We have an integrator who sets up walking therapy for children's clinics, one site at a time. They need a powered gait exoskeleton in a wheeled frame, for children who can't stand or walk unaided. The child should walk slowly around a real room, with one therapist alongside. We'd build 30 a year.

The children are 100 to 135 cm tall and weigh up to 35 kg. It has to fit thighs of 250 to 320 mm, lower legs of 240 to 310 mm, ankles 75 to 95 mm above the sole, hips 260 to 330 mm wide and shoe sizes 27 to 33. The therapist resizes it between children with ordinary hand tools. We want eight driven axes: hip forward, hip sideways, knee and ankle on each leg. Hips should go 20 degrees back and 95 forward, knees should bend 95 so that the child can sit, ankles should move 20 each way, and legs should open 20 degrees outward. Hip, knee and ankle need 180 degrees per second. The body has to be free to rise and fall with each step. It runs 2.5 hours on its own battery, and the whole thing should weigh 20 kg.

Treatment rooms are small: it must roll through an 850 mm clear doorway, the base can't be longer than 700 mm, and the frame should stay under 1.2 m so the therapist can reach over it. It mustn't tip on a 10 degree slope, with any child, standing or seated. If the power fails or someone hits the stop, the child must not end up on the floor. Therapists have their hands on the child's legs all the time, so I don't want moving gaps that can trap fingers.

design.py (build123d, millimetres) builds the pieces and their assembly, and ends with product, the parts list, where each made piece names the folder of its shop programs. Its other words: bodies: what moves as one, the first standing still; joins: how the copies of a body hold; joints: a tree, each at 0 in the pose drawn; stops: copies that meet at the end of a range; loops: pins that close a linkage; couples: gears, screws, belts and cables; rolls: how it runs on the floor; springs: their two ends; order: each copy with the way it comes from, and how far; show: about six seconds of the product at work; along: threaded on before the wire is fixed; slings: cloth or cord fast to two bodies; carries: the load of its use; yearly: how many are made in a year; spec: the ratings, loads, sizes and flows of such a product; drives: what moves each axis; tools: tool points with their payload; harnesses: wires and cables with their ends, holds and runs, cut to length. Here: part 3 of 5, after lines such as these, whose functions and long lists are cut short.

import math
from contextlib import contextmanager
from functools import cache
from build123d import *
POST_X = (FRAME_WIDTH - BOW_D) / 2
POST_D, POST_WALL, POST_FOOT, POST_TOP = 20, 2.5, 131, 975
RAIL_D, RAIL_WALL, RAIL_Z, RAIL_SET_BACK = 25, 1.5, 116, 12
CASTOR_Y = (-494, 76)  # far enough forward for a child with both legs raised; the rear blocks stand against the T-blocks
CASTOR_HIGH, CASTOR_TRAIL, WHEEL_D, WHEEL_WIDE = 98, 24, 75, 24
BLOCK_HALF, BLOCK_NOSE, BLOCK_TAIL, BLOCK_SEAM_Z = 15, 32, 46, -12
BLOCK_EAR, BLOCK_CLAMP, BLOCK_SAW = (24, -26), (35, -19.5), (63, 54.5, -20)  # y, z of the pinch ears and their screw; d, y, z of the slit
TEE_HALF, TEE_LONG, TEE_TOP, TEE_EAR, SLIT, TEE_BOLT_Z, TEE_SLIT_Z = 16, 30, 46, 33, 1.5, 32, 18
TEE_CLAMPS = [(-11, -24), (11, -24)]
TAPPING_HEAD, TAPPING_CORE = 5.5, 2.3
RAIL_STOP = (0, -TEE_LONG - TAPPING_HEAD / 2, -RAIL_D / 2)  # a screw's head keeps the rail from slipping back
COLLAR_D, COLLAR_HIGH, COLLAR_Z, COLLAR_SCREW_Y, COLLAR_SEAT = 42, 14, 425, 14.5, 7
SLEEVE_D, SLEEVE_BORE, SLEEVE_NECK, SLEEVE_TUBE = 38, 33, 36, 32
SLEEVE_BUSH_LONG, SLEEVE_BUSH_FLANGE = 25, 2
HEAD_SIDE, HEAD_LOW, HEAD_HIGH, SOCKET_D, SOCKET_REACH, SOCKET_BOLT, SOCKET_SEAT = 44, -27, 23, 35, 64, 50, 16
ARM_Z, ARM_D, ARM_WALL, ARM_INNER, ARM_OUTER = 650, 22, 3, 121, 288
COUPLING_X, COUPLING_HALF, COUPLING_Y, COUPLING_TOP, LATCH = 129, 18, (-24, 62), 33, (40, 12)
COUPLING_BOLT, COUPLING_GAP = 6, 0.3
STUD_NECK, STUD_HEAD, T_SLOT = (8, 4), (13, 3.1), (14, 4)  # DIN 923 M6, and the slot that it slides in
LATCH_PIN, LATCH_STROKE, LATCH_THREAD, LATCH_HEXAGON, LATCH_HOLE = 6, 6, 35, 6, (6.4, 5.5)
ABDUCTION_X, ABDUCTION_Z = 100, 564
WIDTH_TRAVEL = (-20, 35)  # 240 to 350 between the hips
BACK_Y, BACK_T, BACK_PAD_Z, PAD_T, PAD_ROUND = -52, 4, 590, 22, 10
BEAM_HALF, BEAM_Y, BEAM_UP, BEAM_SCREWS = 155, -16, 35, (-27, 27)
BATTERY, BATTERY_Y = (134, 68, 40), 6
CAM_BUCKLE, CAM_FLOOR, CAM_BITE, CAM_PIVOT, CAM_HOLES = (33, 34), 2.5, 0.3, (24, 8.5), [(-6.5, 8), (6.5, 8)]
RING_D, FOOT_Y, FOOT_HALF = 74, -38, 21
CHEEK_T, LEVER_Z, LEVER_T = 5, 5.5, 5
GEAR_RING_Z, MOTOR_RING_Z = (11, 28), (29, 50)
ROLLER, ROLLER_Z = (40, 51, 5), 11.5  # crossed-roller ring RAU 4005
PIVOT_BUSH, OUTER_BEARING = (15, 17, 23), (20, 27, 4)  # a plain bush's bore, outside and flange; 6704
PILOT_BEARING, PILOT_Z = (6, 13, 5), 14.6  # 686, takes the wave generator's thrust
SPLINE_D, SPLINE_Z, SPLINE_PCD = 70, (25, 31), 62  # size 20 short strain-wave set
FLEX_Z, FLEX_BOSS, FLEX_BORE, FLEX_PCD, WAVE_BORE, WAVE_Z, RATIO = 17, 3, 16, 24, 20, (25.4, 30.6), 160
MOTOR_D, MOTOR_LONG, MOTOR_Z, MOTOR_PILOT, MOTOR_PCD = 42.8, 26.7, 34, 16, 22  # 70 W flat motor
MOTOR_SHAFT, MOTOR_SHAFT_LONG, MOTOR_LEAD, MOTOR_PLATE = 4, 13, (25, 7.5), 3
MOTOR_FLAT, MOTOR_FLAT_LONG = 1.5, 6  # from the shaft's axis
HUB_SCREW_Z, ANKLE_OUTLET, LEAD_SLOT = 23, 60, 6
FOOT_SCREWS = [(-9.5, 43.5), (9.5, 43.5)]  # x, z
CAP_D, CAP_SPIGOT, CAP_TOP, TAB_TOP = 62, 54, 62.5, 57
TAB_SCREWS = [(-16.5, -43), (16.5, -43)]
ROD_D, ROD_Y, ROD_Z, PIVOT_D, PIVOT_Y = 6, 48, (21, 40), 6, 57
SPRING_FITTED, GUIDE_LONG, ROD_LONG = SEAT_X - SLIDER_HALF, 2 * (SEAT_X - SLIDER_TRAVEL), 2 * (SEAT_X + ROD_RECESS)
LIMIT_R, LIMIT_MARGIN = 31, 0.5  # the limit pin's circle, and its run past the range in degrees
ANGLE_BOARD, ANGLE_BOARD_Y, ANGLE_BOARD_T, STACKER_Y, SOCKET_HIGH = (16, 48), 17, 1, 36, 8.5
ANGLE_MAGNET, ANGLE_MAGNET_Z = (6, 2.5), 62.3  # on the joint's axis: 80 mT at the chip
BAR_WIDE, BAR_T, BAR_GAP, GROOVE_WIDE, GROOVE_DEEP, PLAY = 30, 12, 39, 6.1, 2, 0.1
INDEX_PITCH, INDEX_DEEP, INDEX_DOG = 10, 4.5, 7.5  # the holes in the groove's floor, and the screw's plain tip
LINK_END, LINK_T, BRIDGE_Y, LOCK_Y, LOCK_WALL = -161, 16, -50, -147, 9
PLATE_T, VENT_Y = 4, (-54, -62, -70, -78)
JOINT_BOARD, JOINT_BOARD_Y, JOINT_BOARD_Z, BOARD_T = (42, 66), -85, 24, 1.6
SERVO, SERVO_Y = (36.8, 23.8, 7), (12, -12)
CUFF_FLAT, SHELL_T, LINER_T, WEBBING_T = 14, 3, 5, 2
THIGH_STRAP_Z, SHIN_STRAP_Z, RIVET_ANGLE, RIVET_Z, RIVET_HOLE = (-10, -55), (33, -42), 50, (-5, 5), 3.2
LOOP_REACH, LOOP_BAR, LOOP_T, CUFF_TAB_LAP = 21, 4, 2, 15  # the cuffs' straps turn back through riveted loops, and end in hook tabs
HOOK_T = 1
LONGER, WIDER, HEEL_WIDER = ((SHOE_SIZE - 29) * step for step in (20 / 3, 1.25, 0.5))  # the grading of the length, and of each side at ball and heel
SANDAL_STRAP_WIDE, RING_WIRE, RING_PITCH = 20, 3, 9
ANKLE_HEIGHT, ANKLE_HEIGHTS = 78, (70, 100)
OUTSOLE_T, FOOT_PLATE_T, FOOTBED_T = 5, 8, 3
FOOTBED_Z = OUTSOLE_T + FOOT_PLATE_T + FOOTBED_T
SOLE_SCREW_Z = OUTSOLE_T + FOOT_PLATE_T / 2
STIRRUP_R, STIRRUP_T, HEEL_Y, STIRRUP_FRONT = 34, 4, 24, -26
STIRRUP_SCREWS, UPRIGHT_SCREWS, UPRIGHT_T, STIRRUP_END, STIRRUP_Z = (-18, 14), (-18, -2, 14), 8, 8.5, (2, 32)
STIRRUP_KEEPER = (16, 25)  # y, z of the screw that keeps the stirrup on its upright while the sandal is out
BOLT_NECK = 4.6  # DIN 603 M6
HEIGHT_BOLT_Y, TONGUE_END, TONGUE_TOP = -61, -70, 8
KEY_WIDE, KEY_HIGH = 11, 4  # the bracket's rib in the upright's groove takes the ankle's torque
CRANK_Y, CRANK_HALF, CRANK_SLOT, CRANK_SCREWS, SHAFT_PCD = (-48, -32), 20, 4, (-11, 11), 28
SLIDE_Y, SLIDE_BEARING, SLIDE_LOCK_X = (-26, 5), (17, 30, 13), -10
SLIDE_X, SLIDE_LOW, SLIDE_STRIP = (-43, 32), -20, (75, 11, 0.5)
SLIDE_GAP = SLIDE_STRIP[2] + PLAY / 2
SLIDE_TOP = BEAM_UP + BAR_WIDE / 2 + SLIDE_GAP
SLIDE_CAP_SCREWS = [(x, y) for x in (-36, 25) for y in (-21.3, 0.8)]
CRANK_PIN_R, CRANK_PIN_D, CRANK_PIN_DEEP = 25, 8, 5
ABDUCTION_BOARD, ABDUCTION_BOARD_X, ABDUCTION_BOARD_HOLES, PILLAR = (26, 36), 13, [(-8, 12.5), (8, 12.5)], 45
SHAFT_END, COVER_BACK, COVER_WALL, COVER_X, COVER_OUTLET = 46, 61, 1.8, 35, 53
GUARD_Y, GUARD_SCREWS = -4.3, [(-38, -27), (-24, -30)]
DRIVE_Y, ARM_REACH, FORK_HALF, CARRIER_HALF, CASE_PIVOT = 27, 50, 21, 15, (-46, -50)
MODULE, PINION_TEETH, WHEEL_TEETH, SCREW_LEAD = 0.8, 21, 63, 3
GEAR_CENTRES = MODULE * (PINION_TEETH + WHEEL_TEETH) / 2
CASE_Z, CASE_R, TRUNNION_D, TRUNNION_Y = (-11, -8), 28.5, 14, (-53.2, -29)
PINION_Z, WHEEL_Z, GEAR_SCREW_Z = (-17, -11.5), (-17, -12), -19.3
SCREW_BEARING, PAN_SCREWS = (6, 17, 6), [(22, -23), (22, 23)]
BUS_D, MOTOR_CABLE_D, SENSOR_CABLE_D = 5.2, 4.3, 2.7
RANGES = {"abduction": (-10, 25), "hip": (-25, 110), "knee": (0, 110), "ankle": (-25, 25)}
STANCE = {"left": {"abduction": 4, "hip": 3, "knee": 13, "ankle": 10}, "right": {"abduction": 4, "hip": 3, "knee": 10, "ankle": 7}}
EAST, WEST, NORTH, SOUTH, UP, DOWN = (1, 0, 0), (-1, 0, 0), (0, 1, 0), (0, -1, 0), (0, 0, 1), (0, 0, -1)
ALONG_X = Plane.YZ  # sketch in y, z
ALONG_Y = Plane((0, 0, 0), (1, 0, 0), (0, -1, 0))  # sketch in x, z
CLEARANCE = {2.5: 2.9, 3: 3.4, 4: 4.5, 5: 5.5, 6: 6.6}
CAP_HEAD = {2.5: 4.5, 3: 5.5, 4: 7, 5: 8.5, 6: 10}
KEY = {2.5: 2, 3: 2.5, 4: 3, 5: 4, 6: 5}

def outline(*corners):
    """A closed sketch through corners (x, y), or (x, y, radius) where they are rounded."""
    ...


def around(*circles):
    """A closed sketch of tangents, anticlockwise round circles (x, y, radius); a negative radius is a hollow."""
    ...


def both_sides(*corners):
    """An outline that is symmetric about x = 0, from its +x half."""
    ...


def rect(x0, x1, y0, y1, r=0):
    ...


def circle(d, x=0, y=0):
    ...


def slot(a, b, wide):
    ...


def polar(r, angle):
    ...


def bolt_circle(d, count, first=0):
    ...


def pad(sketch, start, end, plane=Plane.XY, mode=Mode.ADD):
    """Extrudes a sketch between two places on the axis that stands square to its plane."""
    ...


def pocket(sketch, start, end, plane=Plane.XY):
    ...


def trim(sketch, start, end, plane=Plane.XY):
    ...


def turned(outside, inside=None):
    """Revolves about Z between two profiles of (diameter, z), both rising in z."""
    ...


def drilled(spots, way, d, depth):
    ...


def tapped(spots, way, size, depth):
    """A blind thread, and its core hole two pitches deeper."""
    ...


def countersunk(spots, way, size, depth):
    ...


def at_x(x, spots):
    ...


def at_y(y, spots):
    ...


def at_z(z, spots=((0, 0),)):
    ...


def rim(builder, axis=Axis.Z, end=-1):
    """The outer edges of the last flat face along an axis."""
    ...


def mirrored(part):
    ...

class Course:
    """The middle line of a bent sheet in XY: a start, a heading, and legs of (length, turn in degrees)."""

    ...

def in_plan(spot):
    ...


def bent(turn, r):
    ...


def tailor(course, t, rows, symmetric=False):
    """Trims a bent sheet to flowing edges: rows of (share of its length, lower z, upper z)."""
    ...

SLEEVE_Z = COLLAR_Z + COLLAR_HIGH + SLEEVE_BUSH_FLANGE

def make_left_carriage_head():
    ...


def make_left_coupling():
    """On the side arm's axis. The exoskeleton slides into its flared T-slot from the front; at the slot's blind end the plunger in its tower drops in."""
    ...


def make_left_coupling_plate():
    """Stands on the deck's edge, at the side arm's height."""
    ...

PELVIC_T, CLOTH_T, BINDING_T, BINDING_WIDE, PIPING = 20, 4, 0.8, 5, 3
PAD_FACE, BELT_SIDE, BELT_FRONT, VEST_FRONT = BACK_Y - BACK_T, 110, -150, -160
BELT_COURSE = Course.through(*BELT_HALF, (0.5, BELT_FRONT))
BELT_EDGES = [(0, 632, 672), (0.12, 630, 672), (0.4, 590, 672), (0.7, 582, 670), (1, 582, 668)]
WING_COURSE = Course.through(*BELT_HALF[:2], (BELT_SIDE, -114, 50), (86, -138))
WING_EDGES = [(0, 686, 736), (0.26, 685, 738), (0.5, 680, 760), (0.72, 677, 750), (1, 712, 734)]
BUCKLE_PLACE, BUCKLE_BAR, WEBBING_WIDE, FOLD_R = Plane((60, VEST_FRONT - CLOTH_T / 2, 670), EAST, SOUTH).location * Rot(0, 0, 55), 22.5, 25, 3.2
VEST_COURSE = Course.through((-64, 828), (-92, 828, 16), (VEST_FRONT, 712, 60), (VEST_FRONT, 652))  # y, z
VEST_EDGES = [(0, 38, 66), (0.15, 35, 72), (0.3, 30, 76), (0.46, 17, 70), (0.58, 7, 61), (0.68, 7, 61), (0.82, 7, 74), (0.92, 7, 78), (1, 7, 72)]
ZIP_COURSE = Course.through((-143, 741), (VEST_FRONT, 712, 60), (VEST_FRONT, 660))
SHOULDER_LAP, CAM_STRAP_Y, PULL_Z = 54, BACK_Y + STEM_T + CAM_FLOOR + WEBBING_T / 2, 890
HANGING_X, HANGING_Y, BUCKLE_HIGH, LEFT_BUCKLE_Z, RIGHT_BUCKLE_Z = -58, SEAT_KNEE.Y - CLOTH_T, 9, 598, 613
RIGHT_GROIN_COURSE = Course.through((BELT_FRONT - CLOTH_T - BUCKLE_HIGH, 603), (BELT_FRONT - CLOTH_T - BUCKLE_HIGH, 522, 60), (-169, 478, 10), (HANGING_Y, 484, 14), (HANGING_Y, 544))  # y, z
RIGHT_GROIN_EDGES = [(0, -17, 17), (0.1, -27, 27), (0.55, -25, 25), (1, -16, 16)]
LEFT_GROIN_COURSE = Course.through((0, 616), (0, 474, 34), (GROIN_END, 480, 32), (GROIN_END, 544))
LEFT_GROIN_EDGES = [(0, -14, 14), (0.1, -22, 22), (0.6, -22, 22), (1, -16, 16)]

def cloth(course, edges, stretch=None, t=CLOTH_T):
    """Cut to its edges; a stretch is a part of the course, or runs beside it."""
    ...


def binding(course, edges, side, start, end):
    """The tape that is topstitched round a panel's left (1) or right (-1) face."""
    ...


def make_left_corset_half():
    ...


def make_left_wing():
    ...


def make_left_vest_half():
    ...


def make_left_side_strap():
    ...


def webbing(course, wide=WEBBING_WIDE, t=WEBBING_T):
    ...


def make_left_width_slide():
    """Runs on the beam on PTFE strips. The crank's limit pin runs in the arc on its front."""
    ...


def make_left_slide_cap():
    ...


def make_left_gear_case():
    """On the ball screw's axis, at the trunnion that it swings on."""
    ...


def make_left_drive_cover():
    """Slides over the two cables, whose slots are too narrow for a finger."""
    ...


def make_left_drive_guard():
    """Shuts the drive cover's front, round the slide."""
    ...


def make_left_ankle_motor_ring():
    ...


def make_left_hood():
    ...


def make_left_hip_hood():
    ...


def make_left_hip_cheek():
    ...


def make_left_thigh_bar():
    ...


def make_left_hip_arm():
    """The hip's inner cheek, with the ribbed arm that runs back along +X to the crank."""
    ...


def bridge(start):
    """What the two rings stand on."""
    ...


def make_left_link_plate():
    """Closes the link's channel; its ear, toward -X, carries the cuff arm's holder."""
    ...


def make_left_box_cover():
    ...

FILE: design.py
# ---------------------------------------------------------------- foot

@cache
def make_foot_bracket():
    with BuildPart() as bracket:
        bridge(-1)
        pad(rect(-11, 11, TONGUE_END, BRIDGE_Y), -1, TONGUE_TOP)
        pad(rect(-KEY_WIDE / 2 + 0.02, KEY_WIDE / 2 - 0.02, TONGUE_END, FOOT_Y), PLAY - 1 - KEY_HIGH, -1)
        drilled([(0, HEIGHT_BOLT_Y, TONGUE_TOP)], DOWN, 6.2, 20)
        pocket(slot((0, HEIGHT_BOLT_Y - 12), (0, HEIGHT_BOLT_Y + 4), CLEARANCE[6]), -1 - KEY_HIGH, -KEY_HIGH)  # takes the end of the bolt's square neck
    return bracket.part


def u_course(r, centre_y, front):
    """From the outer side of the left foot, round its heel."""
    return Course((r, front), 90, [(centre_y - front, 0), bent(180, r), (centre_y - front, 0)])


LEATHER_T, QUARTER_R, VAMP_R, VAMP_CENTRE, VAMP_Y = 3, 29 + HEEL_WIDER, 29 + WIDER, 5, -85 - LONGER * 2 / 3
STIRRUP_COURSE = Course((STIRRUP_R + STIRRUP_T / 2, STIRRUP_END), 90, [(HEEL_Y - STIRRUP_END, 0), bent(180, STIRRUP_R + STIRRUP_T / 2), (HEEL_Y - STIRRUP_FRONT, 0)])
QUARTER_COURSE = u_course(QUARTER_R, HEEL_Y - 2, -42)
VAMP_COURSE = Course((VAMP_CENTRE + VAMP_R, -VAMP_CENTRE), 90, [(VAMP_CENTRE, 0), bent(90, VAMP_R), (VAMP_CENTRE - 0.5, 0)])
RING_HIGH, RING_SLACK = FOLD_R + WEBBING_T / 2, FOLD_R - (WEBBING_T + RING_WIRE) / 2
RING_FOLD = RING_PITCH / 2 + RING_SLACK
RING_TAB_COURSE = Course.over((-25, 1), (-RING_FOLD, RING_HIGH, FOLD_R), (-14, 8.05, -5), end=(-25, 3.05))  # from the ring's middle, and off the leather


class Closure:
    """A strap over an arch of leather toward +y. It is sewn on at +x, turns back through a ring at -x, and hooks onto itself."""

    def __init__(self, r, centre, sewn, lean, along, hooked):
        skin = r + LEATHER_T / 2
        under, over = skin + WEBBING_T / 2, skin + 1.5 * WEBBING_T + 2 * HOOK_T
        centres = [centre, -centre] if centre else [0]
        self.ring = Pos(-centre, 0) * Rot(0, 0, 90 - lean) * Pos(along, skin)
        self.course = Course.over((centre + under, -sewn), *[(x, 0, under) for x in centres], (*in_plan((self.ring * Pos(RING_FOLD, RING_HIGH)).position), -FOLD_R),
                                  *[(x, 0, -over) for x in reversed(centres)], end=(centre + over, -3))
        self.loop, self.hook = (self.course.beside(-WEBBING_T / 2 - layer * HOOK_T, sewn, sewn + hooked) for layer in (0.5, 1.5))


SANDAL_CLOSURE, TOE_CLOSURE = Closure(QUARTER_R, 0, 22, 0, 0, 80), Closure(VAMP_R, VAMP_CENTRE, VAMP_CENTRE - 1, 20, 10, 66)


@cache
def make_left_stirrup():
    """The band round the heel."""
    with BuildPart() as stirrup:
        pad(STIRRUP_COURSE.section(STIRRUP_T), *STIRRUP_Z)
        pocket(outline((STIRRUP_FRONT, 18), (0, STIRRUP_Z[1]), (STIRRUP_FRONT, STIRRUP_Z[1])), -STIRRUP_R - STIRRUP_T, -STIRRUP_R, ALONG_X)
        drilled([(-50, y, SOLE_SCREW_Z) for y in STIRRUP_SCREWS], EAST, CLEARANCE[5], 100)
        drilled(at_x(STIRRUP_R, [STIRRUP_KEEPER]), EAST, 4, STIRRUP_T)
    return stirrup.part


@cache
def make_left_upright():
    low, high = (FOOTBED_Z + height + HEIGHT_BOLT_Y for height in ANKLE_HEIGHTS)
    top, outside = FOOTBED_Z + ANKLE_HEIGHTS[1] + FOOT_Y + 4, STIRRUP_R + UPRIGHT_T
    with BuildPart() as upright:
        pad(outline((STIRRUP_FRONT, STIRRUP_Z[0], 2), (HEEL_Y - 2, STIRRUP_Z[0], 2), (HEEL_Y - 2, top, 8), (-14, top, 8), (-15, 34, 20), (STIRRUP_FRONT, 18, 6)), STIRRUP_R, outside, ALONG_X)
        pocket(rect(STIRRUP_END - 0.5, 40, -10, STIRRUP_Z[1] + 2, 3.5), STIRRUP_R, STIRRUP_R + STIRRUP_T, ALONG_X)
        pocket(rect(-KEY_WIDE / 2, KEY_WIDE / 2, low + TONGUE_END - HEIGHT_BOLT_Y - 2, top + 10, 2), outside - KEY_HIGH, outside, ALONG_X)
        pocket(slot((0, low - 2), (0, high + 2), CLEARANCE[6]), STIRRUP_R, outside, ALONG_X)  # the bolt's square neck ends the travel
        drilled([(outside, y, SOLE_SCREW_Z) for y in UPRIGHT_SCREWS], WEST, CLEARANCE[5], UPRIGHT_T)
        drilled(at_x(outside, [STIRRUP_KEEPER]), WEST, CLEARANCE[4], UPRIGHT_T)
    return upright.part


def sole_outline():
    r, toe = 38 + WIDER, -100 - LONGER + WIDER
    return around((0, HEEL_Y - 1, 33), (-133.5, -32, -100), (-3, toe, r), (3, toe + 8, r), (133.5, -30, -100))


def plate_outline(grow=0):
    return both_sides((16 + grow, -100 - grow, 12), (20 + grow, STIRRUP_FRONT - grow, 6), (STIRRUP_R + 10 * grow, STIRRUP_FRONT - grow, 1), (STIRRUP_R + 10 * grow, HEEL_Y + STIRRUP_R - 1 + 10 * grow, STIRRUP_R))


@cache
def make_foot_plate():
    faces = -FOOT_PLATE_T / 2, FOOT_PLATE_T / 2
    with BuildPart() as plate:
        pad(plate_outline(), *faces)
        pocket(slot((0, 6), (0, HEEL_Y + 6), 36), *faces)
        pocket(slot((0, -50), (0, -84), 14), *faces)
        tapped([(STIRRUP_R, y, 0) for y in UPRIGHT_SCREWS], WEST, 5, 10)
        tapped([(-STIRRUP_R, y, 0) for y in STIRRUP_SCREWS], EAST, 5, 10)
    return plate.part


@cache
def make_outsole():
    with BuildPart() as sole:
        pad(sole_outline(), -OUTSOLE_T / 2, OUTSOLE_T / 2)
    return sole.part


@cache
def make_midsole():
    with BuildPart() as sole:
        pad(sole_outline(), -FOOT_PLATE_T / 2, FOOT_PLATE_T / 2)
        pocket(plate_outline(0.4), -FOOT_PLATE_T / 2, FOOT_PLATE_T / 2)
    return sole.part


@cache
def make_footbed():
    with BuildPart() as sole:
        pad(sole_outline(), -FOOTBED_T / 2, FOOTBED_T / 2)
    return sole.part


@cache
def make_sandal_quarter():
    with BuildPart() as quarter:
        pad(QUARTER_COURSE.section(LEATHER_T), 0, 94)
        trim(outline((-50, -1), (60, -1), (60, 94), (-22, 94, 8), (-22, 54, 5), (-41, 37, 8), (-41, 10)), -40, 40, ALONG_X)
    return quarter.part


@cache
def make_left_vamp_flap():
    """Half an arch over the forefoot, with z forward. The two flaps meet under the toe strap, and part for a fuller foot."""
    with BuildPart() as flap:
        pad(VAMP_COURSE.section(LEATHER_T), -50, 50)
        tailor(VAMP_COURSE, LEATHER_T, [(0, -33, 27), (0.35, -33, 37), (0.7, -26, 29), (1, -13, 14)])
    return flap.part


@cache
def make_sandal_strap():
    return webbing(SANDAL_CLOSURE.course, SANDAL_STRAP_WIDE)


@cache
def make_toe_strap():
    return webbing(TOE_CLOSURE.course, SANDAL_STRAP_WIDE)


@cache
def make_ring_tab():
    return webbing(RING_TAB_COURSE, SANDAL_STRAP_WIDE)


# ---------------------------------------------------------------- right-hand pieces

@cache
def make_right_carriage_head():
    return mirrored(make_left_carriage_head())


@cache
def make_right_coupling():
    return mirrored(make_left_coupling())


@cache
def make_right_coupling_plate():
    return mirrored(make_left_coupling_plate())


@cache
def make_right_drive_cover():
    return mirrored(make_left_drive_cover())


@cache
def make_right_drive_guard():
    return mirrored(make_left_drive_guard())


@cache
def make_right_box_cover():
    return mirrored(make_left_box_cover())


@cache
def make_right_corset_half():
    return mirrored(make_left_corset_half())


@cache
def make_right_side_strap():
    return mirrored(make_left_side_strap())


@cache
def make_right_vest_half():
    return mirrored(make_left_vest_half())


@cache
def make_right_wing():
    return mirrored(make_left_wing())


@cache
def make_right_width_slide():
    return mirrored(make_left_width_slide())


@cache
def make_right_slide_cap():
    return mirrored(make_left_slide_cap())


@cache
def make_right_ankle_motor_ring():
    return mirrored(make_left_ankle_motor_ring())


@cache
def make_right_hood():
    return mirrored(make_left_hood())


@cache
def make_right_hip_hood():
    return mirrored(make_left_hip_hood())


@cache
def make_right_hip_cheek():
    return mirrored(make_left_hip_cheek())


@cache
def make_right_thigh_bar():
    return mirrored(make_left_thigh_bar())


@cache
def make_right_hip_arm():
    return mirrored(make_left_hip_arm())


@cache
def make_right_link_plate():
    return mirrored(make_left_link_plate())


@cache
def make_right_gear_case():
    return mirrored(make_left_gear_case())


@cache
def make_right_upright():
    return mirrored(make_left_upright())


@cache
def make_right_stirrup():
    return mirrored(make_left_stirrup())


@cache
def make_right_vamp_flap():
    return mirrored(make_left_vamp_flap())


# ---------------------------------------------------------------- bought parts

def hexagon(across):
    return outline(*bolt_circle(across / math.cos(math.radians(30)), 6))


@cache
def make_screw(standard, size, long):
    """ISO 4762 cap, ISO 7380 button, ISO 10642 countersunk or ISO 4026 set screw."""
    tip = [(0.76 * size, -long), (size, 0.12 * size - long)]
    head, key, deep = {
        "ISO4762": ([(size, 0), (CAP_HEAD[size], 0), (CAP_HEAD[size], 0.9 * size), (0.9 * CAP_HEAD[size], size)], KEY[size], 0.55 * size),
        "ISO7380": ([(size, 0), (min(1.9 * size, 10.5), 0), (min(1.9 * size, 10.5), 0.1 * size), (1.5 * size, 0.38 * size), (0.9 * size, 0.55 * size)], 0.65 * size, 0.35 * size),
        "ISO10642": ([(size, -0.62 * size), (2.24 * size, 0)], 0.65 * size, 0.44 * size),
        "ISO4026": ([(size, 0)], size / 2, 0.45 * size)}[standard]
    with BuildPart() as screw:
        turned(tip + head)
        pocket(hexagon(key), head[-1][1] - deep, head[-1][1])
    return screw.part


@cache
def make_tapping_screw():
    with BuildPart() as screw:
        turned([(0.6, -13), (2.9, -10.7), (2.9, 0), (TAPPING_HEAD, 0), (TAPPING_HEAD, 1.4), (3.6, 2.4)])
        pocket(rect(-1.4, 1.4, -0.35, 0.35), 1.1, 2.4)
        pocket(rect(-0.35, 0.35, -1.4, 1.4), 1.1, 2.4)
    return screw.part


@cache
def make_pin(d, long):
    with BuildPart() as pin:
        turned([(d - 0.6, 0), (d + 0.01, 0.5), (d + 0.01, long - 0.5), (d - 0.6, long)])  # m6
    return pin.part


@cache
def make_ring(bore, outside, long):
    with BuildPart() as ring:
        pad(circle(outside), 0, long)
        if bore:
            pocket(circle(bore), 0, long)
    return ring.part


def make_race(bearing, outer):
    bore, outside, wide = bearing
    part = bore + (outside - bore) * 0.36
    return make_ring(part + 0.1, outside, wide) if outer else make_ring(bore, part, wide)


@cache
def make_pivot_bush():
    bore, outside, flange = PIVOT_BUSH
    with BuildPart() as bush:
        turned([(outside + 0.04, 0), (outside + 0.04, CHEEK_T - 1), (flange, CHEEK_T - 1), (flange, CHEEK_T)], [(bore, 0), (bore, CHEEK_T)])
    return bush.part


@cache
def make_coach_bolt():
    with BuildPart() as bolt:
        turned([(5, -25), (6, -24.5), (6, 0), (16, 0), (16, 0.6), (11, 2.4), (4, 3.2)])
        pad(rect(-3.2, 3.2, -3.2, 3.2, 0.5), -BOLT_NECK, 0)
    return bolt.part


@cache
def make_lock_nut():
    with BuildPart() as nut:
        pad(hexagon(10), 0, 5.2)
        turned([(9.4, 5.2), (8, 7)])
        drilled(at_z(0), UP, 6, 7)
    return nut.part


@cache
def make_insert():
    with BuildPart() as insert:
        turned([(5, -8), (5, 0)], [(4, -8), (4, 0)])
    return insert.part


@cache
def make_thin_nut(size, across):
    with BuildPart() as nut:
        pad(hexagon(across), 0, size / 2)
        drilled(at_z(0), UP, size, size / 2)
    return nut.part


@cache
def make_standoff(long):
    with BuildPart() as standoff:
        pad(hexagon(5.5), 0, long)
        pad(circle(3), -BACK_T, 0)
        drilled(at_z(long), DOWN, 3, 5.2)
    return standoff.part


@cache
def make_motor_stator():
    with BuildPart() as stator:
        turned([(MOTOR_PILOT - 0.02, -2), (MOTOR_PILOT - 0.02, 0), (MOTOR_D, 0), (MOTOR_D, 10), (35, 10), (35, 22)], [(MOTOR_SHAFT + 0.06, -2), (MOTOR_SHAFT + 0.06, 22)])
        pad(rect(-7, 7, -MOTOR_LEAD[0], -18), 4.5, 10)
        drilled(at_z(0, bolt_circle(MOTOR_PCD, 3, 90)), UP, 3, 4.5)
    return stator.part


@cache
def make_motor_rotor():
    with BuildPart() as rotor:
        pad(circle(MOTOR_D), 10.5, MOTOR_LONG)
        chamfer(rim(rotor), 1)
        pocket(circle(36), 10.5, MOTOR_LONG - 2.5)
        pad(circle(MOTOR_SHAFT - 0.01), -MOTOR_SHAFT_LONG, MOTOR_LONG - 1)
        pocket(rect(-MOTOR_SHAFT, MOTOR_SHAFT, MOTOR_FLAT, MOTOR_SHAFT), -MOTOR_SHAFT_LONG, MOTOR_FLAT_LONG - MOTOR_SHAFT_LONG)
    return rotor.part


@cache
def make_circular_spline():
    with BuildPart() as spline:
        pad(circle(SPLINE_D - 0.02), *SPLINE_Z)
        pocket(circle(51.1), *SPLINE_Z)
        drilled(at_z(SPLINE_Z[0], bolt_circle(SPLINE_PCD, 6)), UP, CLEARANCE[3], 6)
    return spline.part


@cache
def make_flexspline():
    boss = FLEX_Z + FLEX_BOSS
    with BuildPart() as cup:
        turned([(32, FLEX_Z), (32, boss - 1.4), (51, boss - 1.4), (51, WAVE_Z[1])], [(FLEX_BORE, FLEX_Z), (FLEX_BORE, boss), (32, boss), (32, boss - 0.8), (49.6, boss - 0.8), (49.6, WAVE_Z[1])])
        drilled(at_z(FLEX_Z, bolt_circle(FLEX_PCD, 6)), UP, CLEARANCE[4], FLEX_BOSS)
    return cup.part


@cache
def make_wave_generator():
    with BuildPart() as cam:
        pad(circle(49.5), *WAVE_Z)
        pocket(circle(WAVE_BORE), *WAVE_Z)
    return cam.part


@cache
def make_block(long, wide, high):
    with BuildPart() as block:
        pad(rect(-long / 2, long / 2, -wide / 2, wide / 2), 0, high)
    return block.part


@cache
def make_guide_rod():
    with BuildPart() as rod:
        turned([(ROD_D - 0.4, 0), (ROD_D, 0.2), (ROD_D, ROD_LONG - 0.2), (ROD_D - 0.4, ROD_LONG)])
        tapped(at_z(0), UP, 3, 15)
        tapped(at_z(ROD_LONG), DOWN, 3, 15)
    return rod.part


STACKER_PINS = [(x, y) for x in (-1.27, 1.27) for y in (-1.27, 1.27)]


@cache
def make_stacking_socket():
    with BuildPart() as socket:
        pad(rect(-2.5, 2.5, -2.5, 2.5), 0, SOCKET_HIGH)
        drilled(at_z(SOCKET_HIGH, STACKER_PINS), DOWN, 0.8, 7)
    return socket.part


@cache
def make_stacking_header():
    with BuildPart() as header:
        pad(rect(-2.5, 2.5, -2.5, 2.5), -2.5, 0)
        for x, y in STACKER_PINS:
            pad(circle(0.8, x, y), -8.5, -2.5)
    return header.part


@cache
def make_ball_screw():
    with BuildPart() as screw:
        turned([(5, -26), (6, -25.5), (6, 7), (9, 7), (9, 9), (10, 10), (10, 89), (8, 90)])
    return screw.part

@cache
def make_ball_nut():
    with BuildPart() as nut:
        turned([(18, -3), (18, 6), (21, 6), (21, 26)], [(10.06, -3), (10.06, 26)])
    return nut.part


@cache
def make_strain_gauge():
    with BuildPart() as gauge:
        pad(rect(-4, 4, -6, 6, 1), 0, 0.8)
    return gauge.part


@cache
def make_servo_module():
    with BuildPart() as module:
        pad(rect(-SERVO[0] / 2, SERVO[0] / 2, -SERVO[1] / 2, SERVO[1] / 2, 1), -SERVO[2], -3)
        for s in (1, -1):
            pad(rect(s * 13, s * 15.5, -9, 9), -3, 0)
    return module.part


@cache
def make_thermal_pad():
    with BuildPart() as sheet:
        pad(rect(-14, 14, -9, 9), 0, JOINT_BOARD_Z - SERVO[2] - LINK_T)
    return sheet.part


@cache
def make_clamp_lever(hub):
    """From the tip of its M6 stud; the handle points along +Y."""
    with BuildPart() as lever:
        turned([(6, 0), (6, hub), (10, hub), (10, hub + 3), (13, hub + 3), (13, hub + 18), (10, hub + 20)])
        pad(outline((0, hub + 9), (44, hub + 19, 2), (44, hub + 24, 2), (0, hub + 17)), -5, 5, ALONG_X)
    return lever.part


@cache
def make_coupling_stud():
    (neck, long), (head, high) = STUD_NECK, STUD_HEAD
    with BuildPart() as stud:
        turned([(5, -9), (6, -8.5), (6, 0), (neck, 0), (neck, long), (head, long), (head, long + high - 0.8), (head - 1.6, long + high)])
        pocket(rect(-head, head, -0.8, 0.8), long + high - 1.5, long + high)
    return stud.part


@cache
def make_latch_body():
    """An index plunger, from the face that its hexagon seats on."""
    with BuildPart() as body:
        turned([(9, -LATCH_THREAD), (10, 0.5 - LATCH_THREAD), (10, 0)])
        pad(hexagon(13), 0, LATCH_HEXAGON)
        drilled(at_z(LATCH_HEXAGON), DOWN, LATCH_PIN + 0.04, LATCH_HEXAGON + LATCH_THREAD)
    return body.part


@cache
def make_latch_pin():
    tip, knob = -LATCH_THREAD - LATCH_STROKE, LATCH_HEXAGON
    with BuildPart() as pin:
        turned([(LATCH_PIN - 1.2, tip), (LATCH_PIN, tip + 0.6), (LATCH_PIN, knob), (14, knob), (15, knob + 1), (15, knob + 30), (13, knob + 31)])
    return pin.part


@cache
def make_index_screw(long):
    """From the end of its plain tip; its grip is a slotted blade."""
    with BuildPart() as screw:
        turned([(5.4, 0), (6, 0.3), (6, INDEX_DOG), (8, INDEX_DOG), (8, long), (11, long), (11, long + 5)])
        pad(rect(-7.5, 7.5, long + 4, long + 34, 2), -2.5, 2.5, ALONG_X)
        pocket(slot((0, long + 10), (0, long + 17), 4), -2.5, 2.5, ALONG_X)
    return screw.part


@cache
def make_knob(d, size, stud):
    with BuildPart() as knob:
        lobes = [(*polar(0.36 * d, 60 * k + turn), 0.14 * d) if not turn else (*polar(0.58 * d, 60 * k + turn), -0.16 * d) for k in range(6) for turn in (0, 30)]
        pad(around(*lobes), 7, 16)
        chamfer(rim(knob), 1)
        turned([(size - 1, -stud), (size, 0.5 - stud), (size, 0), (13, 0), (13, 7)])
    return knob.part


@cache
def make_grommet(bore, hole, wall):
    with BuildPart() as grommet:
        turned([(hole + 1.5, -wall - 1), (hole + 1.5, -wall), (hole, -wall), (hole, 0), (hole + 2.5, 0), (hole + 1, 1.5)], [(bore, -wall - 1), (bore, 1.5)])
    return grommet.part


@cache
def make_cable_clip():
    """The cable runs along X; the screw stands 10 behind it."""
    with BuildPart() as clip:
        pad(outline((-4.5, 0), (14, 0), (14, 2), (4.5, 2), (4.5, 10.5, 4.5), (-4.5, 10.5, 4.5)), -4, 4, ALONG_X)
        drilled([(-4, 0, 6)], EAST, BUS_D, 8)
        drilled([(0, 10, 0)], UP, CLEARANCE[3], 2)
    return clip.part


@cache
def make_castor_stem():
    with BuildPart() as stem:
        turned([(12, -14), (12, -5), (38, -5), (36, 0), (10, 0), (10, 15)])
    return stem.part


@cache
def make_castor_fork():
    axle = WHEEL_D / 2 - CASTOR_HIGH
    with BuildPart() as fork:
        pad(around((-11, -16, 5), (-16, -34, 3), (CASTOR_TRAIL, axle, 10), (28, -22, 8), (10, -15, 4)), -18, 18, ALONG_X)
        fillet(rim(fork, Axis.X) + rim(fork, Axis.X, 0), 2.5)
        trim(slot((0, 0), (0, 2 * CASTOR_TRAIL), 37), -CASTOR_HIGH, 0)
        turned([(38, -20), (42, -16), (42, -7), (39, -5.05)])
        pocket(circle(WHEEL_D + 4, CASTOR_TRAIL, axle), -WHEEL_WIDE / 2 - 0.1, WHEEL_WIDE / 2 + 0.1, ALONG_X)
        pad(circle(8, CASTOR_TRAIL, axle), -19, 19, ALONG_X)
        drilled(at_z(0), DOWN, 12.06, 14.05)
    return fork.part


@cache
def make_castor_pedal():
    with BuildPart() as pedal:
        pad(outline((33, -21), (44, -21, 6), (60, -29, 2), (62, -24, 2), (46, -15.5, 6), (33, -15.5)), -12, 12, ALONG_X)
        pocket(circle(16, 28, -22), -12, 12, ALONG_X)
    return pedal.part


@cache
def make_castor_wheel():
    with BuildPart() as wheel:
        pad(circle(WHEEL_D), -WHEEL_WIDE / 2, WHEEL_WIDE / 2, ALONG_X)
        fillet(wheel.edges().filter_by(GeomType.CIRCLE), 8)
        for x in (-WHEEL_WIDE / 2, WHEEL_WIDE / 2 - 1.5):
            pocket(Face(circle(54).outer_wire(), [circle(20).outer_wire()]), x, x + 1.5, ALONG_X)
        drilled([(-WHEEL_WIDE / 2, 0, 0)], EAST, 8.06, WHEEL_WIDE)
    return wheel.part


@cache
def make_battery():
    with BuildPart() as pack:
        pad(rect(-BATTERY[0] / 2, BATTERY[0] / 2, 0, BATTERY[2], 3), 0, BATTERY[1], ALONG_Y)
        pocket(rect(-20, 20, 24, 34, 4), BATTERY[1] - 5, BATTERY[1], ALONG_Y)
    return pack.part


@cache
def make_stop_button():
    with BuildPart() as button:
        turned([(22, -24), (22, 0), (29, 0), (29, 6), (18, 6), (18, 11), (38, 11), (38, 17), (28, 21)])
    return button.part


@cache
def make_charging_socket():
    with BuildPart() as socket:
        turned([(6.5, -13), (6.5, -8), (8, -8), (8, 0), (10, 0), (10, 2)])
        pocket(Face(circle(5.6).outer_wire(), [circle(2.1).outer_wire()]), -7, 2)
    return socket.part


@cache
def make_rocker_switch():
    with BuildPart() as switch:
        pad(rect(-9.5, 9.5, -6.35, 6.35), -11, 0)
        pad(rect(-10.5, 10.5, -7.5, 7.5), 0, 2)
        pad(outline((-8.3, 2), (8.3, 2), (8.3, 5), (-8.3, 3)), -5, 5, ALONG_Y)
        for x in (-3.5, 3.5):
            pad(rect(x - 0.4, x + 0.4, -2.4, 2.4), -17, -11)
    return switch.part


def buckle_eye(s):
    """The window and the round bar that the webbing goes round."""
    half = WEBBING_WIDE / 2 + 0.5
    pocket(rect(-half, half, s * (BUCKLE_BAR - 5), s * 30), 0, BUCKLE_HIGH)
    pad(circle(4.4, s * BUCKLE_BAR, 4.5), -half, half, ALONG_X)


@cache
def make_buckle_socket():
    with BuildPart() as socket:
        pad(both_sides((19, -12, 2), (20, 0, 30), (16, 26, 3)), 0, BUCKLE_HIGH)
        chamfer(rim(socket), 1.2)
        buckle_eye(1)
        pocket(rect(-12.2, 12.2, -12, 12), 1.8, 6.2)
        pocket(circle(18), 6, 9)
    return socket.part


@cache
def make_buckle_tongue():
    with BuildPart() as tongue:
        pad(both_sides((16, -26, 3), (19, -12.2, 2)), 0, BUCKLE_HIGH)
        chamfer(rim(tongue), 1.2)
        buckle_eye(-1)
        pad(rect(-12, 12, -13, 11, 3), 2, 6)
        turned([(17.6, 6), (17.6, 9), (12, 10.5)])
    return tongue.part


@cache
def make_cam_buckle_base():
    """The webbing runs up +Y over its floor."""
    half, inside = CAM_BUCKLE[0] / 2, WEBBING_WIDE / 2 + 1
    with BuildPart() as base:
        pad(outline((0, 0), (CAM_BUCKLE[1], 0), (CAM_BUCKLE[1], 13, 5), (14, 13, 5), (2, CAM_FLOOR), (0, 0.5)), -half, half, ALONG_X)
        pocket(rect(-inside, inside, 0, CAM_BUCKLE[1]), CAM_FLOOR, 13)
        pad(circle(3, *CAM_PIVOT), -inside, inside, ALONG_X)
        countersunk(at_z(CAM_FLOOR, CAM_HOLES), DOWN, 4, CAM_FLOOR)
    return base.part


@cache
def make_cam_buckle_lever():
    (y, z), half = CAM_PIVOT, WEBBING_WIDE / 2 + 0.9
    with BuildPart() as lever:
        pad(around((y, z, z - CAM_FLOOR - WEBBING_T + CAM_BITE), (y + 20, z + 3, 1.2)), -half, half, ALONG_X)
        drilled([(-half, y, z)], EAST, 3.06, 2 * half)
    return lever.part


@cache
def make_strap_loop(wide):
    """From its rivets; the strap turns round the bar at +Y."""
    half = wide / 2 + 0.5
    with BuildPart() as loop:
        pad(both_sides((10, -7, 4), (half + 3, LOOP_REACH - 9, 4), (half + 3, LOOP_REACH)), 0, LOOP_T)
        pad(rect(-half - 3, half + 3, LOOP_REACH - 7, LOOP_REACH + 3, 1), 0, LOOP_BAR + 0.2)
        pocket(rect(-half, half, LOOP_REACH - 5.5, LOOP_REACH + 3), 0, LOOP_BAR + 0.2)
        pad(circle(2 * FOLD_R - WEBBING_T - 0.02, LOOP_REACH, LOOP_BAR / 2), -half, half, ALONG_X)
        drilled([(x, 0, 0) for x in RIVET_Z], UP, RIVET_HOLE, LOOP_T)
    return loop.part


@cache
def make_strap_ring():
    with BuildPart() as ring:
        path = ALONG_Y * rect(-RING_PITCH / 2, RING_PITCH / 2, -SANDAL_STRAP_WIDE / 2 - 2.5, SANDAL_STRAP_WIDE / 2 + 2.5, 2.5).outer_wire()
        with BuildSketch():
            with Locations((RING_PITCH / 2, 0)):
                Circle(RING_WIRE / 2)
        sweep(path=path)
    return ring.part


@cache
def make_left_vest_binding():
    frame = binding(VEST_COURSE, VEST_EDGES, -1, SHOULDER_LAP, VEST_COURSE.length)
    buckle = Plane(ALONG_X.location.inverse() * BUCKLE_PLACE).offset(-1)
    with BuildPart() as tape:
        add(frame)
        extrude(buckle * both_sides((21, -70), (21, 27), (13, 27), (13, 53)), 4, dir=buckle.z_dir, mode=Mode.SUBTRACT)
    return tape.part


@cache
def make_left_wing_binding():
    frame = binding(WING_COURSE, WING_EDGES, 1, 30, WING_COURSE.length)
    with BuildPart() as tape:
        add(frame)
        pocket(rect(0, 2 * BELT_SIDE, -119, 0), 660, 704)  # it ends at the stay
    return tape.part


@cache
def make_left_corset_piping():
    return cloth(BELT_COURSE, [(f, low - PIPING, low) for f, low, _ in BELT_EDGES], BELT_COURSE.beside(CLOTH_T / 2 - PIPING / 2, 90), PIPING)


@cache
def make_right_corset_piping():
    return mirrored(make_left_corset_piping())


@cache
def make_right_vest_binding():
    return mirrored(make_left_vest_binding())


@cache
def make_right_wing_binding():
    return mirrored(make_left_wing_binding())


@cache
def make_left_groin_binding():
    return binding(LEFT_GROIN_COURSE, LEFT_GROIN_EDGES, 1, 0, LEFT_GROIN_COURSE.length)


@cache
def make_right_groin_binding():
    return binding(RIGHT_GROIN_COURSE, RIGHT_GROIN_EDGES, -1, 0, 140)


@cache
def make_tape(course, wide):
    """Hook or loop tape."""
    return webbing(course, wide, HOOK_T)


@cache
def make_thumb_screw():
    with BuildPart() as screw:
        turned([(4, -12), (5, -11.5), (5, 0), (11, 0), (11, 7), (9, 8)])
    return screw.part


@cache
def make_rivet(layers):
    grip = layers + SHELL_T + PLAY
    with BuildPart() as rivet:
        turned([(5, -grip - 0.6), (6, -grip), (3, -grip), (3, 0), (7, 0), (6.5, 0.8), (3.5, 1.5)])
    return rivet.part


@cache
def make_zip():
    with BuildPart() as zipper:
        pad(ZIP_COURSE.section(CLOTH_T - 1), -7, 7)
        pad(ZIP_COURSE.section(CLOTH_T + 1), -2.5, 2.5)
        pad(Course(ZIP_COURSE.at(2, -3.5), ZIP_COURSE.heading, [(16, 0)]).section(4), -4, 4)
        pad(ZIP_COURSE.beside(0, ZIP_COURSE.length - 7).section(CLOTH_T + 3), -4.5, 4.5)
    return zipper.part


# ---------------------------------------------------------------- places, joints and order of assembly

PLACES, BODIES, ORDER = {}, {"frame": []}, [[]]
JOINS, JOINTS, STOPS, LOOPS, COUPLES, SPRINGS, SLINGS, DRIVES, HARNESSES = ([] for _ in range(9))
TURNED_OVER = {**dict.fromkeys(["Crank", "Cuff arm", "Outsole", "Midsole", "Footbed", "Foot plate", "Shin strap", "Thigh strap", "Shin hook tab", "Thigh hook tab", "Shoulder strap", "Strap tail",
                                "Buckle tab", "Pull strap", "Sandal strap", "Sandal loop tape", "Sandal hook tape", "Toe strap", "Toe loop tape", "Toe hook tape", "Ring tab"], Rot(0, 180, 0)),
               **dict.fromkeys(["Gland plate", "Gear pan", "Tee block"], Rot(0, 0, 180))}


def frame_at(origin, x_dir, z_dir):
    return Plane(origin, x_dir, z_dir).location


def facing(spot, way):
    return Plane(spot, z_dir=way).location


class Station:
    """A frame on a body. Everything is given for the left side; the right is its mirror image."""

    def __init__(self, side, body, frame=Location()):
        self.side, self.body, self.frame, self.sign = side, body, frame, 1 if side == "left" else -1

    def on(self, body=None, at=Location()):
        return Station(self.side, f"{self.side} {body}" if body else self.body, self.frame * at)

    def point(self, spot=(0, 0, 0)):
        x, y, z = (self.frame * Pos(*spot)).position
        return [round(v, 6) for v in (self.sign * x, y, z)]

    def way(self, way):
        return [round(a - b, 6) for a, b in zip(self.point(way), self.point())]

    def place(self, piece, at=Location()):
        where = self.frame * at
        if self.sign < 0:
            hand, _, rest = piece.partition(" ")
            piece = {"Left": f"Right {rest}", "Right": f"Left {rest}"}.get(hand, piece)
            (x, y, z), (a, b, c), (u, v, w) = where.position, where.x_axis.direction, where.z_axis.direction
            where = frame_at((-x, y, z), (a, -b, -c), (-u, v, w)) * TURNED_OVER.get(piece, Location())
        PLACES.setdefault(piece, []).append(where)
        BODIES.setdefault(self.body, []).append(f"{piece}-{len(PLACES[piece])}")
        return BODIES[self.body][-1]

    def step(self, copies, source=None, travel=80, **more):
        ORDER[-1].append({"put": list(copies), **({"from": self.way(source), "travel": travel} if source else {}), **more})
        return copies

    def put(self, piece, at=Location(), source=None, travel=80, **joins):
        """Puts one copy, which comes from source; joins names what it is pressed, glued or sewn to."""
        copy = self.step([self.place(piece, at)], source, travel)[0]
        join(copy, **joins)
        return copy

    def screws(self, piece, spots, way):
        return self.step([self.place(piece, facing(spot, -Vector(way))) for spot in spots], -Vector(way), 40)

    def bearing(self, name, outer, at, source):
        return self.step([self.place(f"{name} inner ring", at), outer.place(f"{name} outer ring", outer.frame.inverse() * self.frame * at)], source, 30)

    @contextmanager
    def group(self, name, source, travel=100):
        """Built aside and then put in."""
        ORDER.append([])
        yield
        steps = ORDER.pop()
        ORDER[-1].append({"group": f"{self.side} {name}", "steps": steps})
        self.step([f"@{self.side} {name}"], source, travel)

    def joint(self, name, kind, moves, way, spot=(0, 0, 0), **more):
        axis = [v * (self.sign if kind == "hinge" else 1) for v in self.way(way)]
        JOINTS.append({"name": f"{self.side} {name}", "type": kind, "on": self.body, "moves": moves.body, "at": self.point(spot), "axis": axis, **more})
        return JOINTS[-1]["name"]

    def setting(self, name, moves, way, travel, studs, slotted, undone=()):
        """A slide that is set by hand with the feet off the floor. A stud in its slot ends the travel each way; the first also locks it."""
        slide = self.joint(name, "slide", moves, way, range=list(travel), holds_by=[studs[0], slotted], after={"lift": 100, **dict(undone)})
        STOPS.extend({"joint": slide, "at": end, "between": [stud, slotted]} for end, stud in zip(travel, studs))

    def axis(self, name, moves, way, motor, rated, speed):
        hinge = self.joint(name, "hinge", moves, way, range=[end - STANCE[self.side][name] for end in RANGES[name]])
        DRIVES.append({"joint": hinge, "by": motor, "rated": rated, "peak": 40, "speed": speed, "brake": False})
        return hinge


def join(copy, **joins):
    JOINS.extend([copy, other, how] for how, others in joins.items() for other in ([others] if isinstance(others, str) else others))


def last(piece):
    return f"{piece}-{len(PLACES[piece])}"


def build_base(frame):
    base = frame.on(at=Pos(POST_X, 0, RAIL_Z))
    rail = base.put("Rail", source=EAST if frame.sign < 0 else None)
    base.screws("Tapping screw", [RAIL_STOP], UP)
    tee = base.put("Tee block", source=NORTH, travel=300, clamp=rail)
    base.screws("Cap screw M5x16", at_x(9, TEE_CLAMPS), WEST)
    for end, y, turn in zip(("front", "rear"), CASTOR_Y, (0, 180)):
        corner = base.on(at=Pos(0, y, 0) * Rot(0, 0, turn))
        corner.put("Castor block", source=SOUTH, clamp=rail)
        corner.screws("Cap screw M5x20", at_x(frame.sign * (BLOCK_HALF - 5), [BLOCK_CLAMP]), (-frame.sign, 0, 0))
        stem = base.on(at=Pos(0, y, CASTOR_HIGH - RAIL_Z))
        fork, wheel, axle = stem.on(f"{end} fork"), stem.on(f"{end} wheel"), (0, CASTOR_TRAIL, WHEEL_D / 2 - CASTOR_HIGH)
        stem.step([stem.place("Castor stem"), fork.place("Castor fork"), fork.place("Castor pedal"), wheel.place("Castor wheel", Pos(*axle))], DOWN, 40)
        stem.joint(f"{end} swivel", "hinge", fork, UP)
        fork.joint(f"{end} wheel", "hinge", wheel, EAST, axle)
    post = frame.put("Post", Pos(POST_X, 0, POST_FOOT), UP, clamp=tee)
    base.screws("Button screw M6x30", [(TEE_HALF - 2, 0, TEE_BOLT_Z)], WEST)
    collar = frame.on(at=Pos(POST_X, 0, COLLAR_Z))
    collar.put("Collar", source=UP, travel=600, clamp=post)
    collar.put("Collar lever", frame_at((frame.sign * (20 - COLLAR_SEAT), COLLAR_SCREW_Y, COLLAR_HIGH / 2), (0, 0, frame.sign), (-frame.sign, 0, 0)), (-frame.sign, 0, 0), 40)
    collar.put("Index screw", frame_at((INDEX_DOG - POST_D / 2 - 2 * PLAY, 0, COLLAR_HIGH / 2), NORTH, WEST), WEST)  # its plain tip locks the collar in the post
    return post


def build_carriage(trunk):
    head, coupling = trunk.on(at=Pos(POST_X, 0, ARM_Z)), trunk.on(at=Pos(COUPLING_X, 0, ARM_Z))
    with trunk.group("carriage", UP, 600):
        block = head.put("Left carriage head")
        sleeve = head.put("Sleeve", Pos(0, 0, SLEEVE_Z - ARM_Z), DOWN, press=block)
        head.screws("Cap screw M5x6", [(0, -SLEEVE_NECK / 2 - 6.02, 0)], NORTH)
        head.put("Sleeve bush", Pos(0, 0, SLEEVE_Z - ARM_Z), DOWN, press=sleeve)
        head.screws("Set screw M3x3", [(0, SLEEVE_BORE / 2 + 3.04, SLEEVE_Z - ARM_Z + SLEEVE_BUSH_LONG / 2)], SOUTH)
        head.put("Sleeve bush", facing((0, 0, HEAD_HIGH), DOWN), UP, press=sleeve)
        trunk.put("Side arm", frame_at((0, 0, ARM_Z), NORTH, EAST), WEST)
        head.screws("Cap screw M6x35", [(-SOCKET_BOLT, 0, SOCKET_SEAT)], DOWN)
        coupling.put("Left coupling", source=WEST)
        coupling.screws("Cap screw M6x35", [(COUPLING_BOLT, 0, 16)], DOWN)


def build_abduction(trunk, leg):
    """The width slide with its shaft, gauged arm and ball screw."""
    slide = trunk.on("pelvis", Pos(ABDUCTION_X, 0, ABDUCTION_Z))
    angle = STANCE[trunk.side]["abduction"]
    hip = slide.on("hip arm", Rot(0, -angle, 0))
    shaft = hip.on(at=frame_at((0, 0, 0), DOWN, NORTH))
    across, up = (a - b for a, b in zip(polar(ARM_REACH, 180 + angle), CASE_PIVOT))
    case = slide.on("gear case", Pos(CASE_PIVOT[0], DRIVE_Y, CASE_PIVOT[1]) * Rot(0, math.degrees(math.atan2(across, up)), 0))
    nut, screw = case.on("ball nut", Pos(0, 0, math.hypot(across, up))), case.on("ball screw")
    rotor = case.on("abduction rotor", Pos(GEAR_CENTRES, 0, 0))
    with slide.group("width slide", EAST, 160):
        block = slide.put("Left width slide")
        channel = slide.on(at=Pos(sum(SLIDE_X) / 2, BEAM_Y + BAR_T / 2, BEAM_UP))
        channel.put("Slide strip", Pos(0, 0, BEAM_UP - SLIDE_TOP), UP, glue=block)
        for s, z in ((s, row * (BAR_WIDE - SLIDE_STRIP[1]) / 2) for row in (-1, 1) for s in (-1, 1)):
            channel.put("Slide strip", frame_at((0, s * (BAR_T / 2 + SLIDE_GAP), z), EAST, (0, -s, 0)), UP, glue=block)
        with slide.group("slide cap", UP):
            cap = slide.put("Left slide cap", Pos(0, 0, SLIDE_TOP))
            channel.put("Slide strip", frame_at((0, 0, SLIDE_TOP - BEAM_UP), EAST, DOWN), DOWN, glue=cap)
        slide.screws("Countersunk screw M4x12", at_z(SLIDE_TOP + PLATE_T, SLIDE_CAP_SCREWS), DOWN)
        slide.put("Left drive guard", source=NORTH)
        slide.screws("Button screw M3x8", at_y(GUARD_Y + COVER_WALL, GUARD_SCREWS), SOUTH)
        slide.put("Trunnion bush", facing((CASE_PIVOT[0], SLIDE_Y[0] + 2, CASE_PIVOT[1]), NORTH), SOUTH, press=block)
        races = [shaft.bearing("Needle bearing", slide, Pos(0, 0, y), source) for y, source in ((SLIDE_Y[0], DOWN), (SLIDE_Y[1] - SLIDE_BEARING[2], UP))]
        join(block, glue=[outer for _, outer in races])
        for y, source in ((SLIDE_Y[0] - 1, DOWN), (SLIDE_Y[1], UP)):
            slide.on(at=frame_at((0, 0, 0), DOWN, NORTH)).put("Thrust washer", Pos(0, 0, y), source)
        spindle = shaft.put("Abduction shaft", source=DOWN, travel=100, glue=[inner for inner, _ in races])
        with slide.group("ball screw drive", NORTH):
            housing = case.put("Left gear case")
            races = [screw.bearing("Bearing 706", case, Pos(0, 0, z), source) for z, source in ((1, UP), (-7, DOWN))]
            join(housing, press=[outer for _, outer in races])
            mount = Pos(0, 0, CASE_Z[1]) * Rot(0, 0, 90)
            motor = case.step([case.place("Motor stator", Pos(GEAR_CENTRES, 0, 0) * mount), rotor.place("Motor rotor", Pos(0, 0, CASE_Z[1]))], UP)
            case.screws("Countersunk screw M3x6", [(GEAR_CENTRES + x, y, CASE_Z[0]) for x, y in bolt_circle(MOTOR_PCD, 3, 180)], UP)
            with case.group("ball screw", UP):
                nut.put("Nut carrier")
                ball_screw = case.step([nut.place("Ball nut"), screw.place("Ball screw")], UP, 120)
            join(ball_screw[1], press=[inner for inner, _ in races])
            gears = []
            for station, gear in ((rotor, "Pinion"), (screw, "Gear wheel")):
                gears.append(station.put(gear, source=DOWN))
                station.screws("Set screw M3x4", [(0, 4 + (MOTOR_FLAT if gear == "Pinion" else SCREW_BEARING[0] / 2), GEAR_SCREW_Z)], SOUTH)
            join(gears[0], glue=motor[1])
            screw.put("Thin nut M6", Pos(0, 0, -25), DOWN, glue=gears[1])  # set in locking compound
            case.put("Gear pan", source=DOWN)
            case.screws("Cap screw M3x8", at_z(CASE_Z[0] - 5, PAN_SCREWS), UP)
            arm = shaft.put("Gauged arm", Pos(0, 0, DRIVE_Y), SOUTH)
            for z, way, source in ((DRIVE_Y - FORK_HALF + 0.4, UP, DOWN), (DRIVE_Y + FORK_HALF - 0.4, DOWN, UP)):
                shaft.put("Dowel 6x10", facing((0, ARM_REACH, z), way), source, press=arm)
            gauge = shaft.on(at=Pos(0, 26, DRIVE_Y + FORK_HALF))
            leg["gauge"] = gauge, gauge.put("Strain gauge", source=UP, glue=arm)
        shaft.put("Dowel 6x30", facing((-15, 0, DRIVE_Y), EAST), WEST, press=[arm, spindle])
        case.put("Wide washer M6", facing((0, TRUNNION_Y[0], 0), SOUTH), SOUTH)
        case.screws("Button screw M6x12", [(0, TRUNNION_Y[0] - 1.6, 0)], NORTH)
        shaft.put("Angle magnet", Pos(0, 0, SHAFT_END - 1), UP, glue=spindle)
        pillars = slide.on(at=frame_at((ABDUCTION_BOARD_X, SLIDE_Y[1], 0), UP, NORTH))
        pillars.screws("Pillar", at_z(0, ABDUCTION_BOARD_HOLES), DOWN)
        leg["abduction"] = {"board": pillars.put("Abduction board", Pos(0, 0, PILLAR), UP)}
        pillars.screws("Cap screw M3x6", at_z(PILLAR + BOARD_T, ABDUCTION_BOARD_HOLES), DOWN)
        with hip.group("crank", SOUTH):
            crank = hip.put("Crank")
            pin = hip.put("Dowel 8x24", facing((CRANK_PIN_R, SLIDE_Y[0] + CRANK_PIN_DEEP, 0), SOUTH), NORTH, press=crank)
        hip.screws("Cap screw M5x16", at_y(CRANK_Y[0] + 4.8, bolt_circle(SHAFT_PCD, 4, 45)), NORTH)
    leg["lock"] = slide.place("Clamp lever", frame_at((SLIDE_LOCK_X, BEAM_Y + BAR_T - GROOVE_DEEP, BEAM_UP), UP, NORTH))
    leg["abduction"]["grommet"] = slide.place("Cover grommet", facing((COVER_X, COVER_OUTLET, 0), EAST))
    trunk.setting("width", slide, EAST, WIDTH_TRAVEL, [leg["lock"]] * 2, "Pelvic beam-1")
    hinge = slide.axis("abduction", hip, SOUTH, motor, 33, 60)
    STOPS.extend({"joint": hinge, "at": end - angle, "between": [pin, block]} for end in RANGES["abduction"])
    slide.joint("gear case", "hinge", case, NORTH, (CASE_PIVOT[0], DRIVE_Y, CASE_PIVOT[1]), range=[-6, 8])
    stroke = case.joint("ball nut", "slide", nut, UP, range=[-19, 13])
    LOOPS.append({"between": [nut.body, hip.body], "at": nut.point(), "axis": list(NORTH)})
    turning = case.joint("ball screw", "hinge", screw, (0, 0, case.sign))
    COUPLES.append({"follows": turning, "drive": stroke, "ratio": -360 / SCREW_LEAD, "between": ball_screw[::-1], "unit": True})
    COUPLES.append({"follows": case.joint("abduction rotor", "hinge", rotor, (0, 0, case.sign), (GEAR_CENTRES, 0, 0)), "drive": turning, "ratio": -WHEEL_TEETH / PINION_TEETH, "between": gears})
    leg.update(slide=slide, hip=hip, abduction_motor=(case.on(at=Pos(GEAR_CENTRES, 0, 0) * mount), motor[0]))


def build_drive(name, upper, lower, leg):
    """Motor and strain-wave set in their two rings, stood on the lower link's bridge."""
    lever, rotor, outlet = upper.on(f"{name} lever"), lower.on(f"{name} rotor"), ANKLE_OUTLET * (name == "ankle")
    mount = Pos(0, 0, MOTOR_Z) * Rot(0, 0, outlet)
    with lower.group(f"{name} drive", NORTH):
        ring = lower.put("Gear ring")
        lower.put("Dowel 4x16", Pos(0, -LIMIT_R, LEVER_Z + 0.5), DOWN, press=ring)
        inner, outer = lever.bearing("Crossed roller", lower, Pos(0, 0, ROLLER_Z), DOWN)
        join(outer, glue=ring)  # retaining compound: the thin rings bear no press fit
        lower.put("Sealing washer", Pos(0, 0, GEAR_RING_Z[0]), DOWN, glue=outer)
        hub = lever.put("Output hub", source=DOWN, glue=inner)
        pilot = rotor.bearing("Bearing 686", lever, Pos(0, 0, PILOT_Z), UP)
        join(pilot[1], glue=hub)
        lever.put("Slotted lever", Pos(0, 0, LEVER_Z), DOWN)
        flexspline = lever.put("Flexspline", source=UP)
        lever.screws("Cap screw M4x14", at_z(FLEX_Z + FLEX_BOSS, bolt_circle(FLEX_PCD, 6)), DOWN)
        lower.put("Circular spline", source=UP)
        with lower.group(f"{name} motor", UP):
            housing = lower.put("Left ankle motor ring" if outlet else "Motor ring")
            motor = [lower.place("Motor stator", mount), rotor.place("Motor rotor", Pos(0, 0, MOTOR_Z))]
            lower.step(motor, UP)
            if outlet:
                out = (*polar(1, outlet - 90), 0)
                lower.put("Lead sleeve", facing((*polar(RING_D / 2 - 10.5, outlet - 90), MOTOR_Z + MOTOR_LEAD[1]), out), out, 20, glue=housing)
            lower.screws("Countersunk screw M3x6", at_z(SPLINE_Z[1], bolt_circle(MOTOR_PCD, 3, 90 + outlet)), UP)
            with lower.group(f"{name} wave generator", DOWN):
                cam = rotor.put("Wave generator")
                rotor.put("Input hub", source=UP, press=cam)
            rotor.screws("Set screw M3x4", [(0, MOTOR_FLAT + 4, HUB_SCREW_Z)], SOUTH)
        lower.screws("Cap screw M3x16", at_z(MOTOR_Z, bolt_circle(SPLINE_PCD, 6)), DOWN)
    lower.screws("Cap screw M5x16", at_y(BRIDGE_Y + 4, FOOT_SCREWS), NORTH)
    cap = lower.put("Motor cap", source=UP)
    lower.screws("Cap screw M3x10", at_z(TAB_TOP - 2, TAB_SCREWS), DOWN)
    lower.put("Angle magnet", Pos(0, 0, ANGLE_MAGNET_Z), UP, glue=cap)
    way = UP if name == "knee" else DOWN
    hinge = lever.axis(name, lower, way, motor, 15, 180)
    COUPLES.append({"follows": lower.joint(f"{name} rotor", "hinge", rotor, way), "drive": hinge, "ratio": RATIO, "between": [cam, flexspline], "unit": True})
    leg[name] = {"upper": upper, "lower": lower, "lever": lever, "cap": cap, "motor": (lower.on(at=mount), motor[0])}
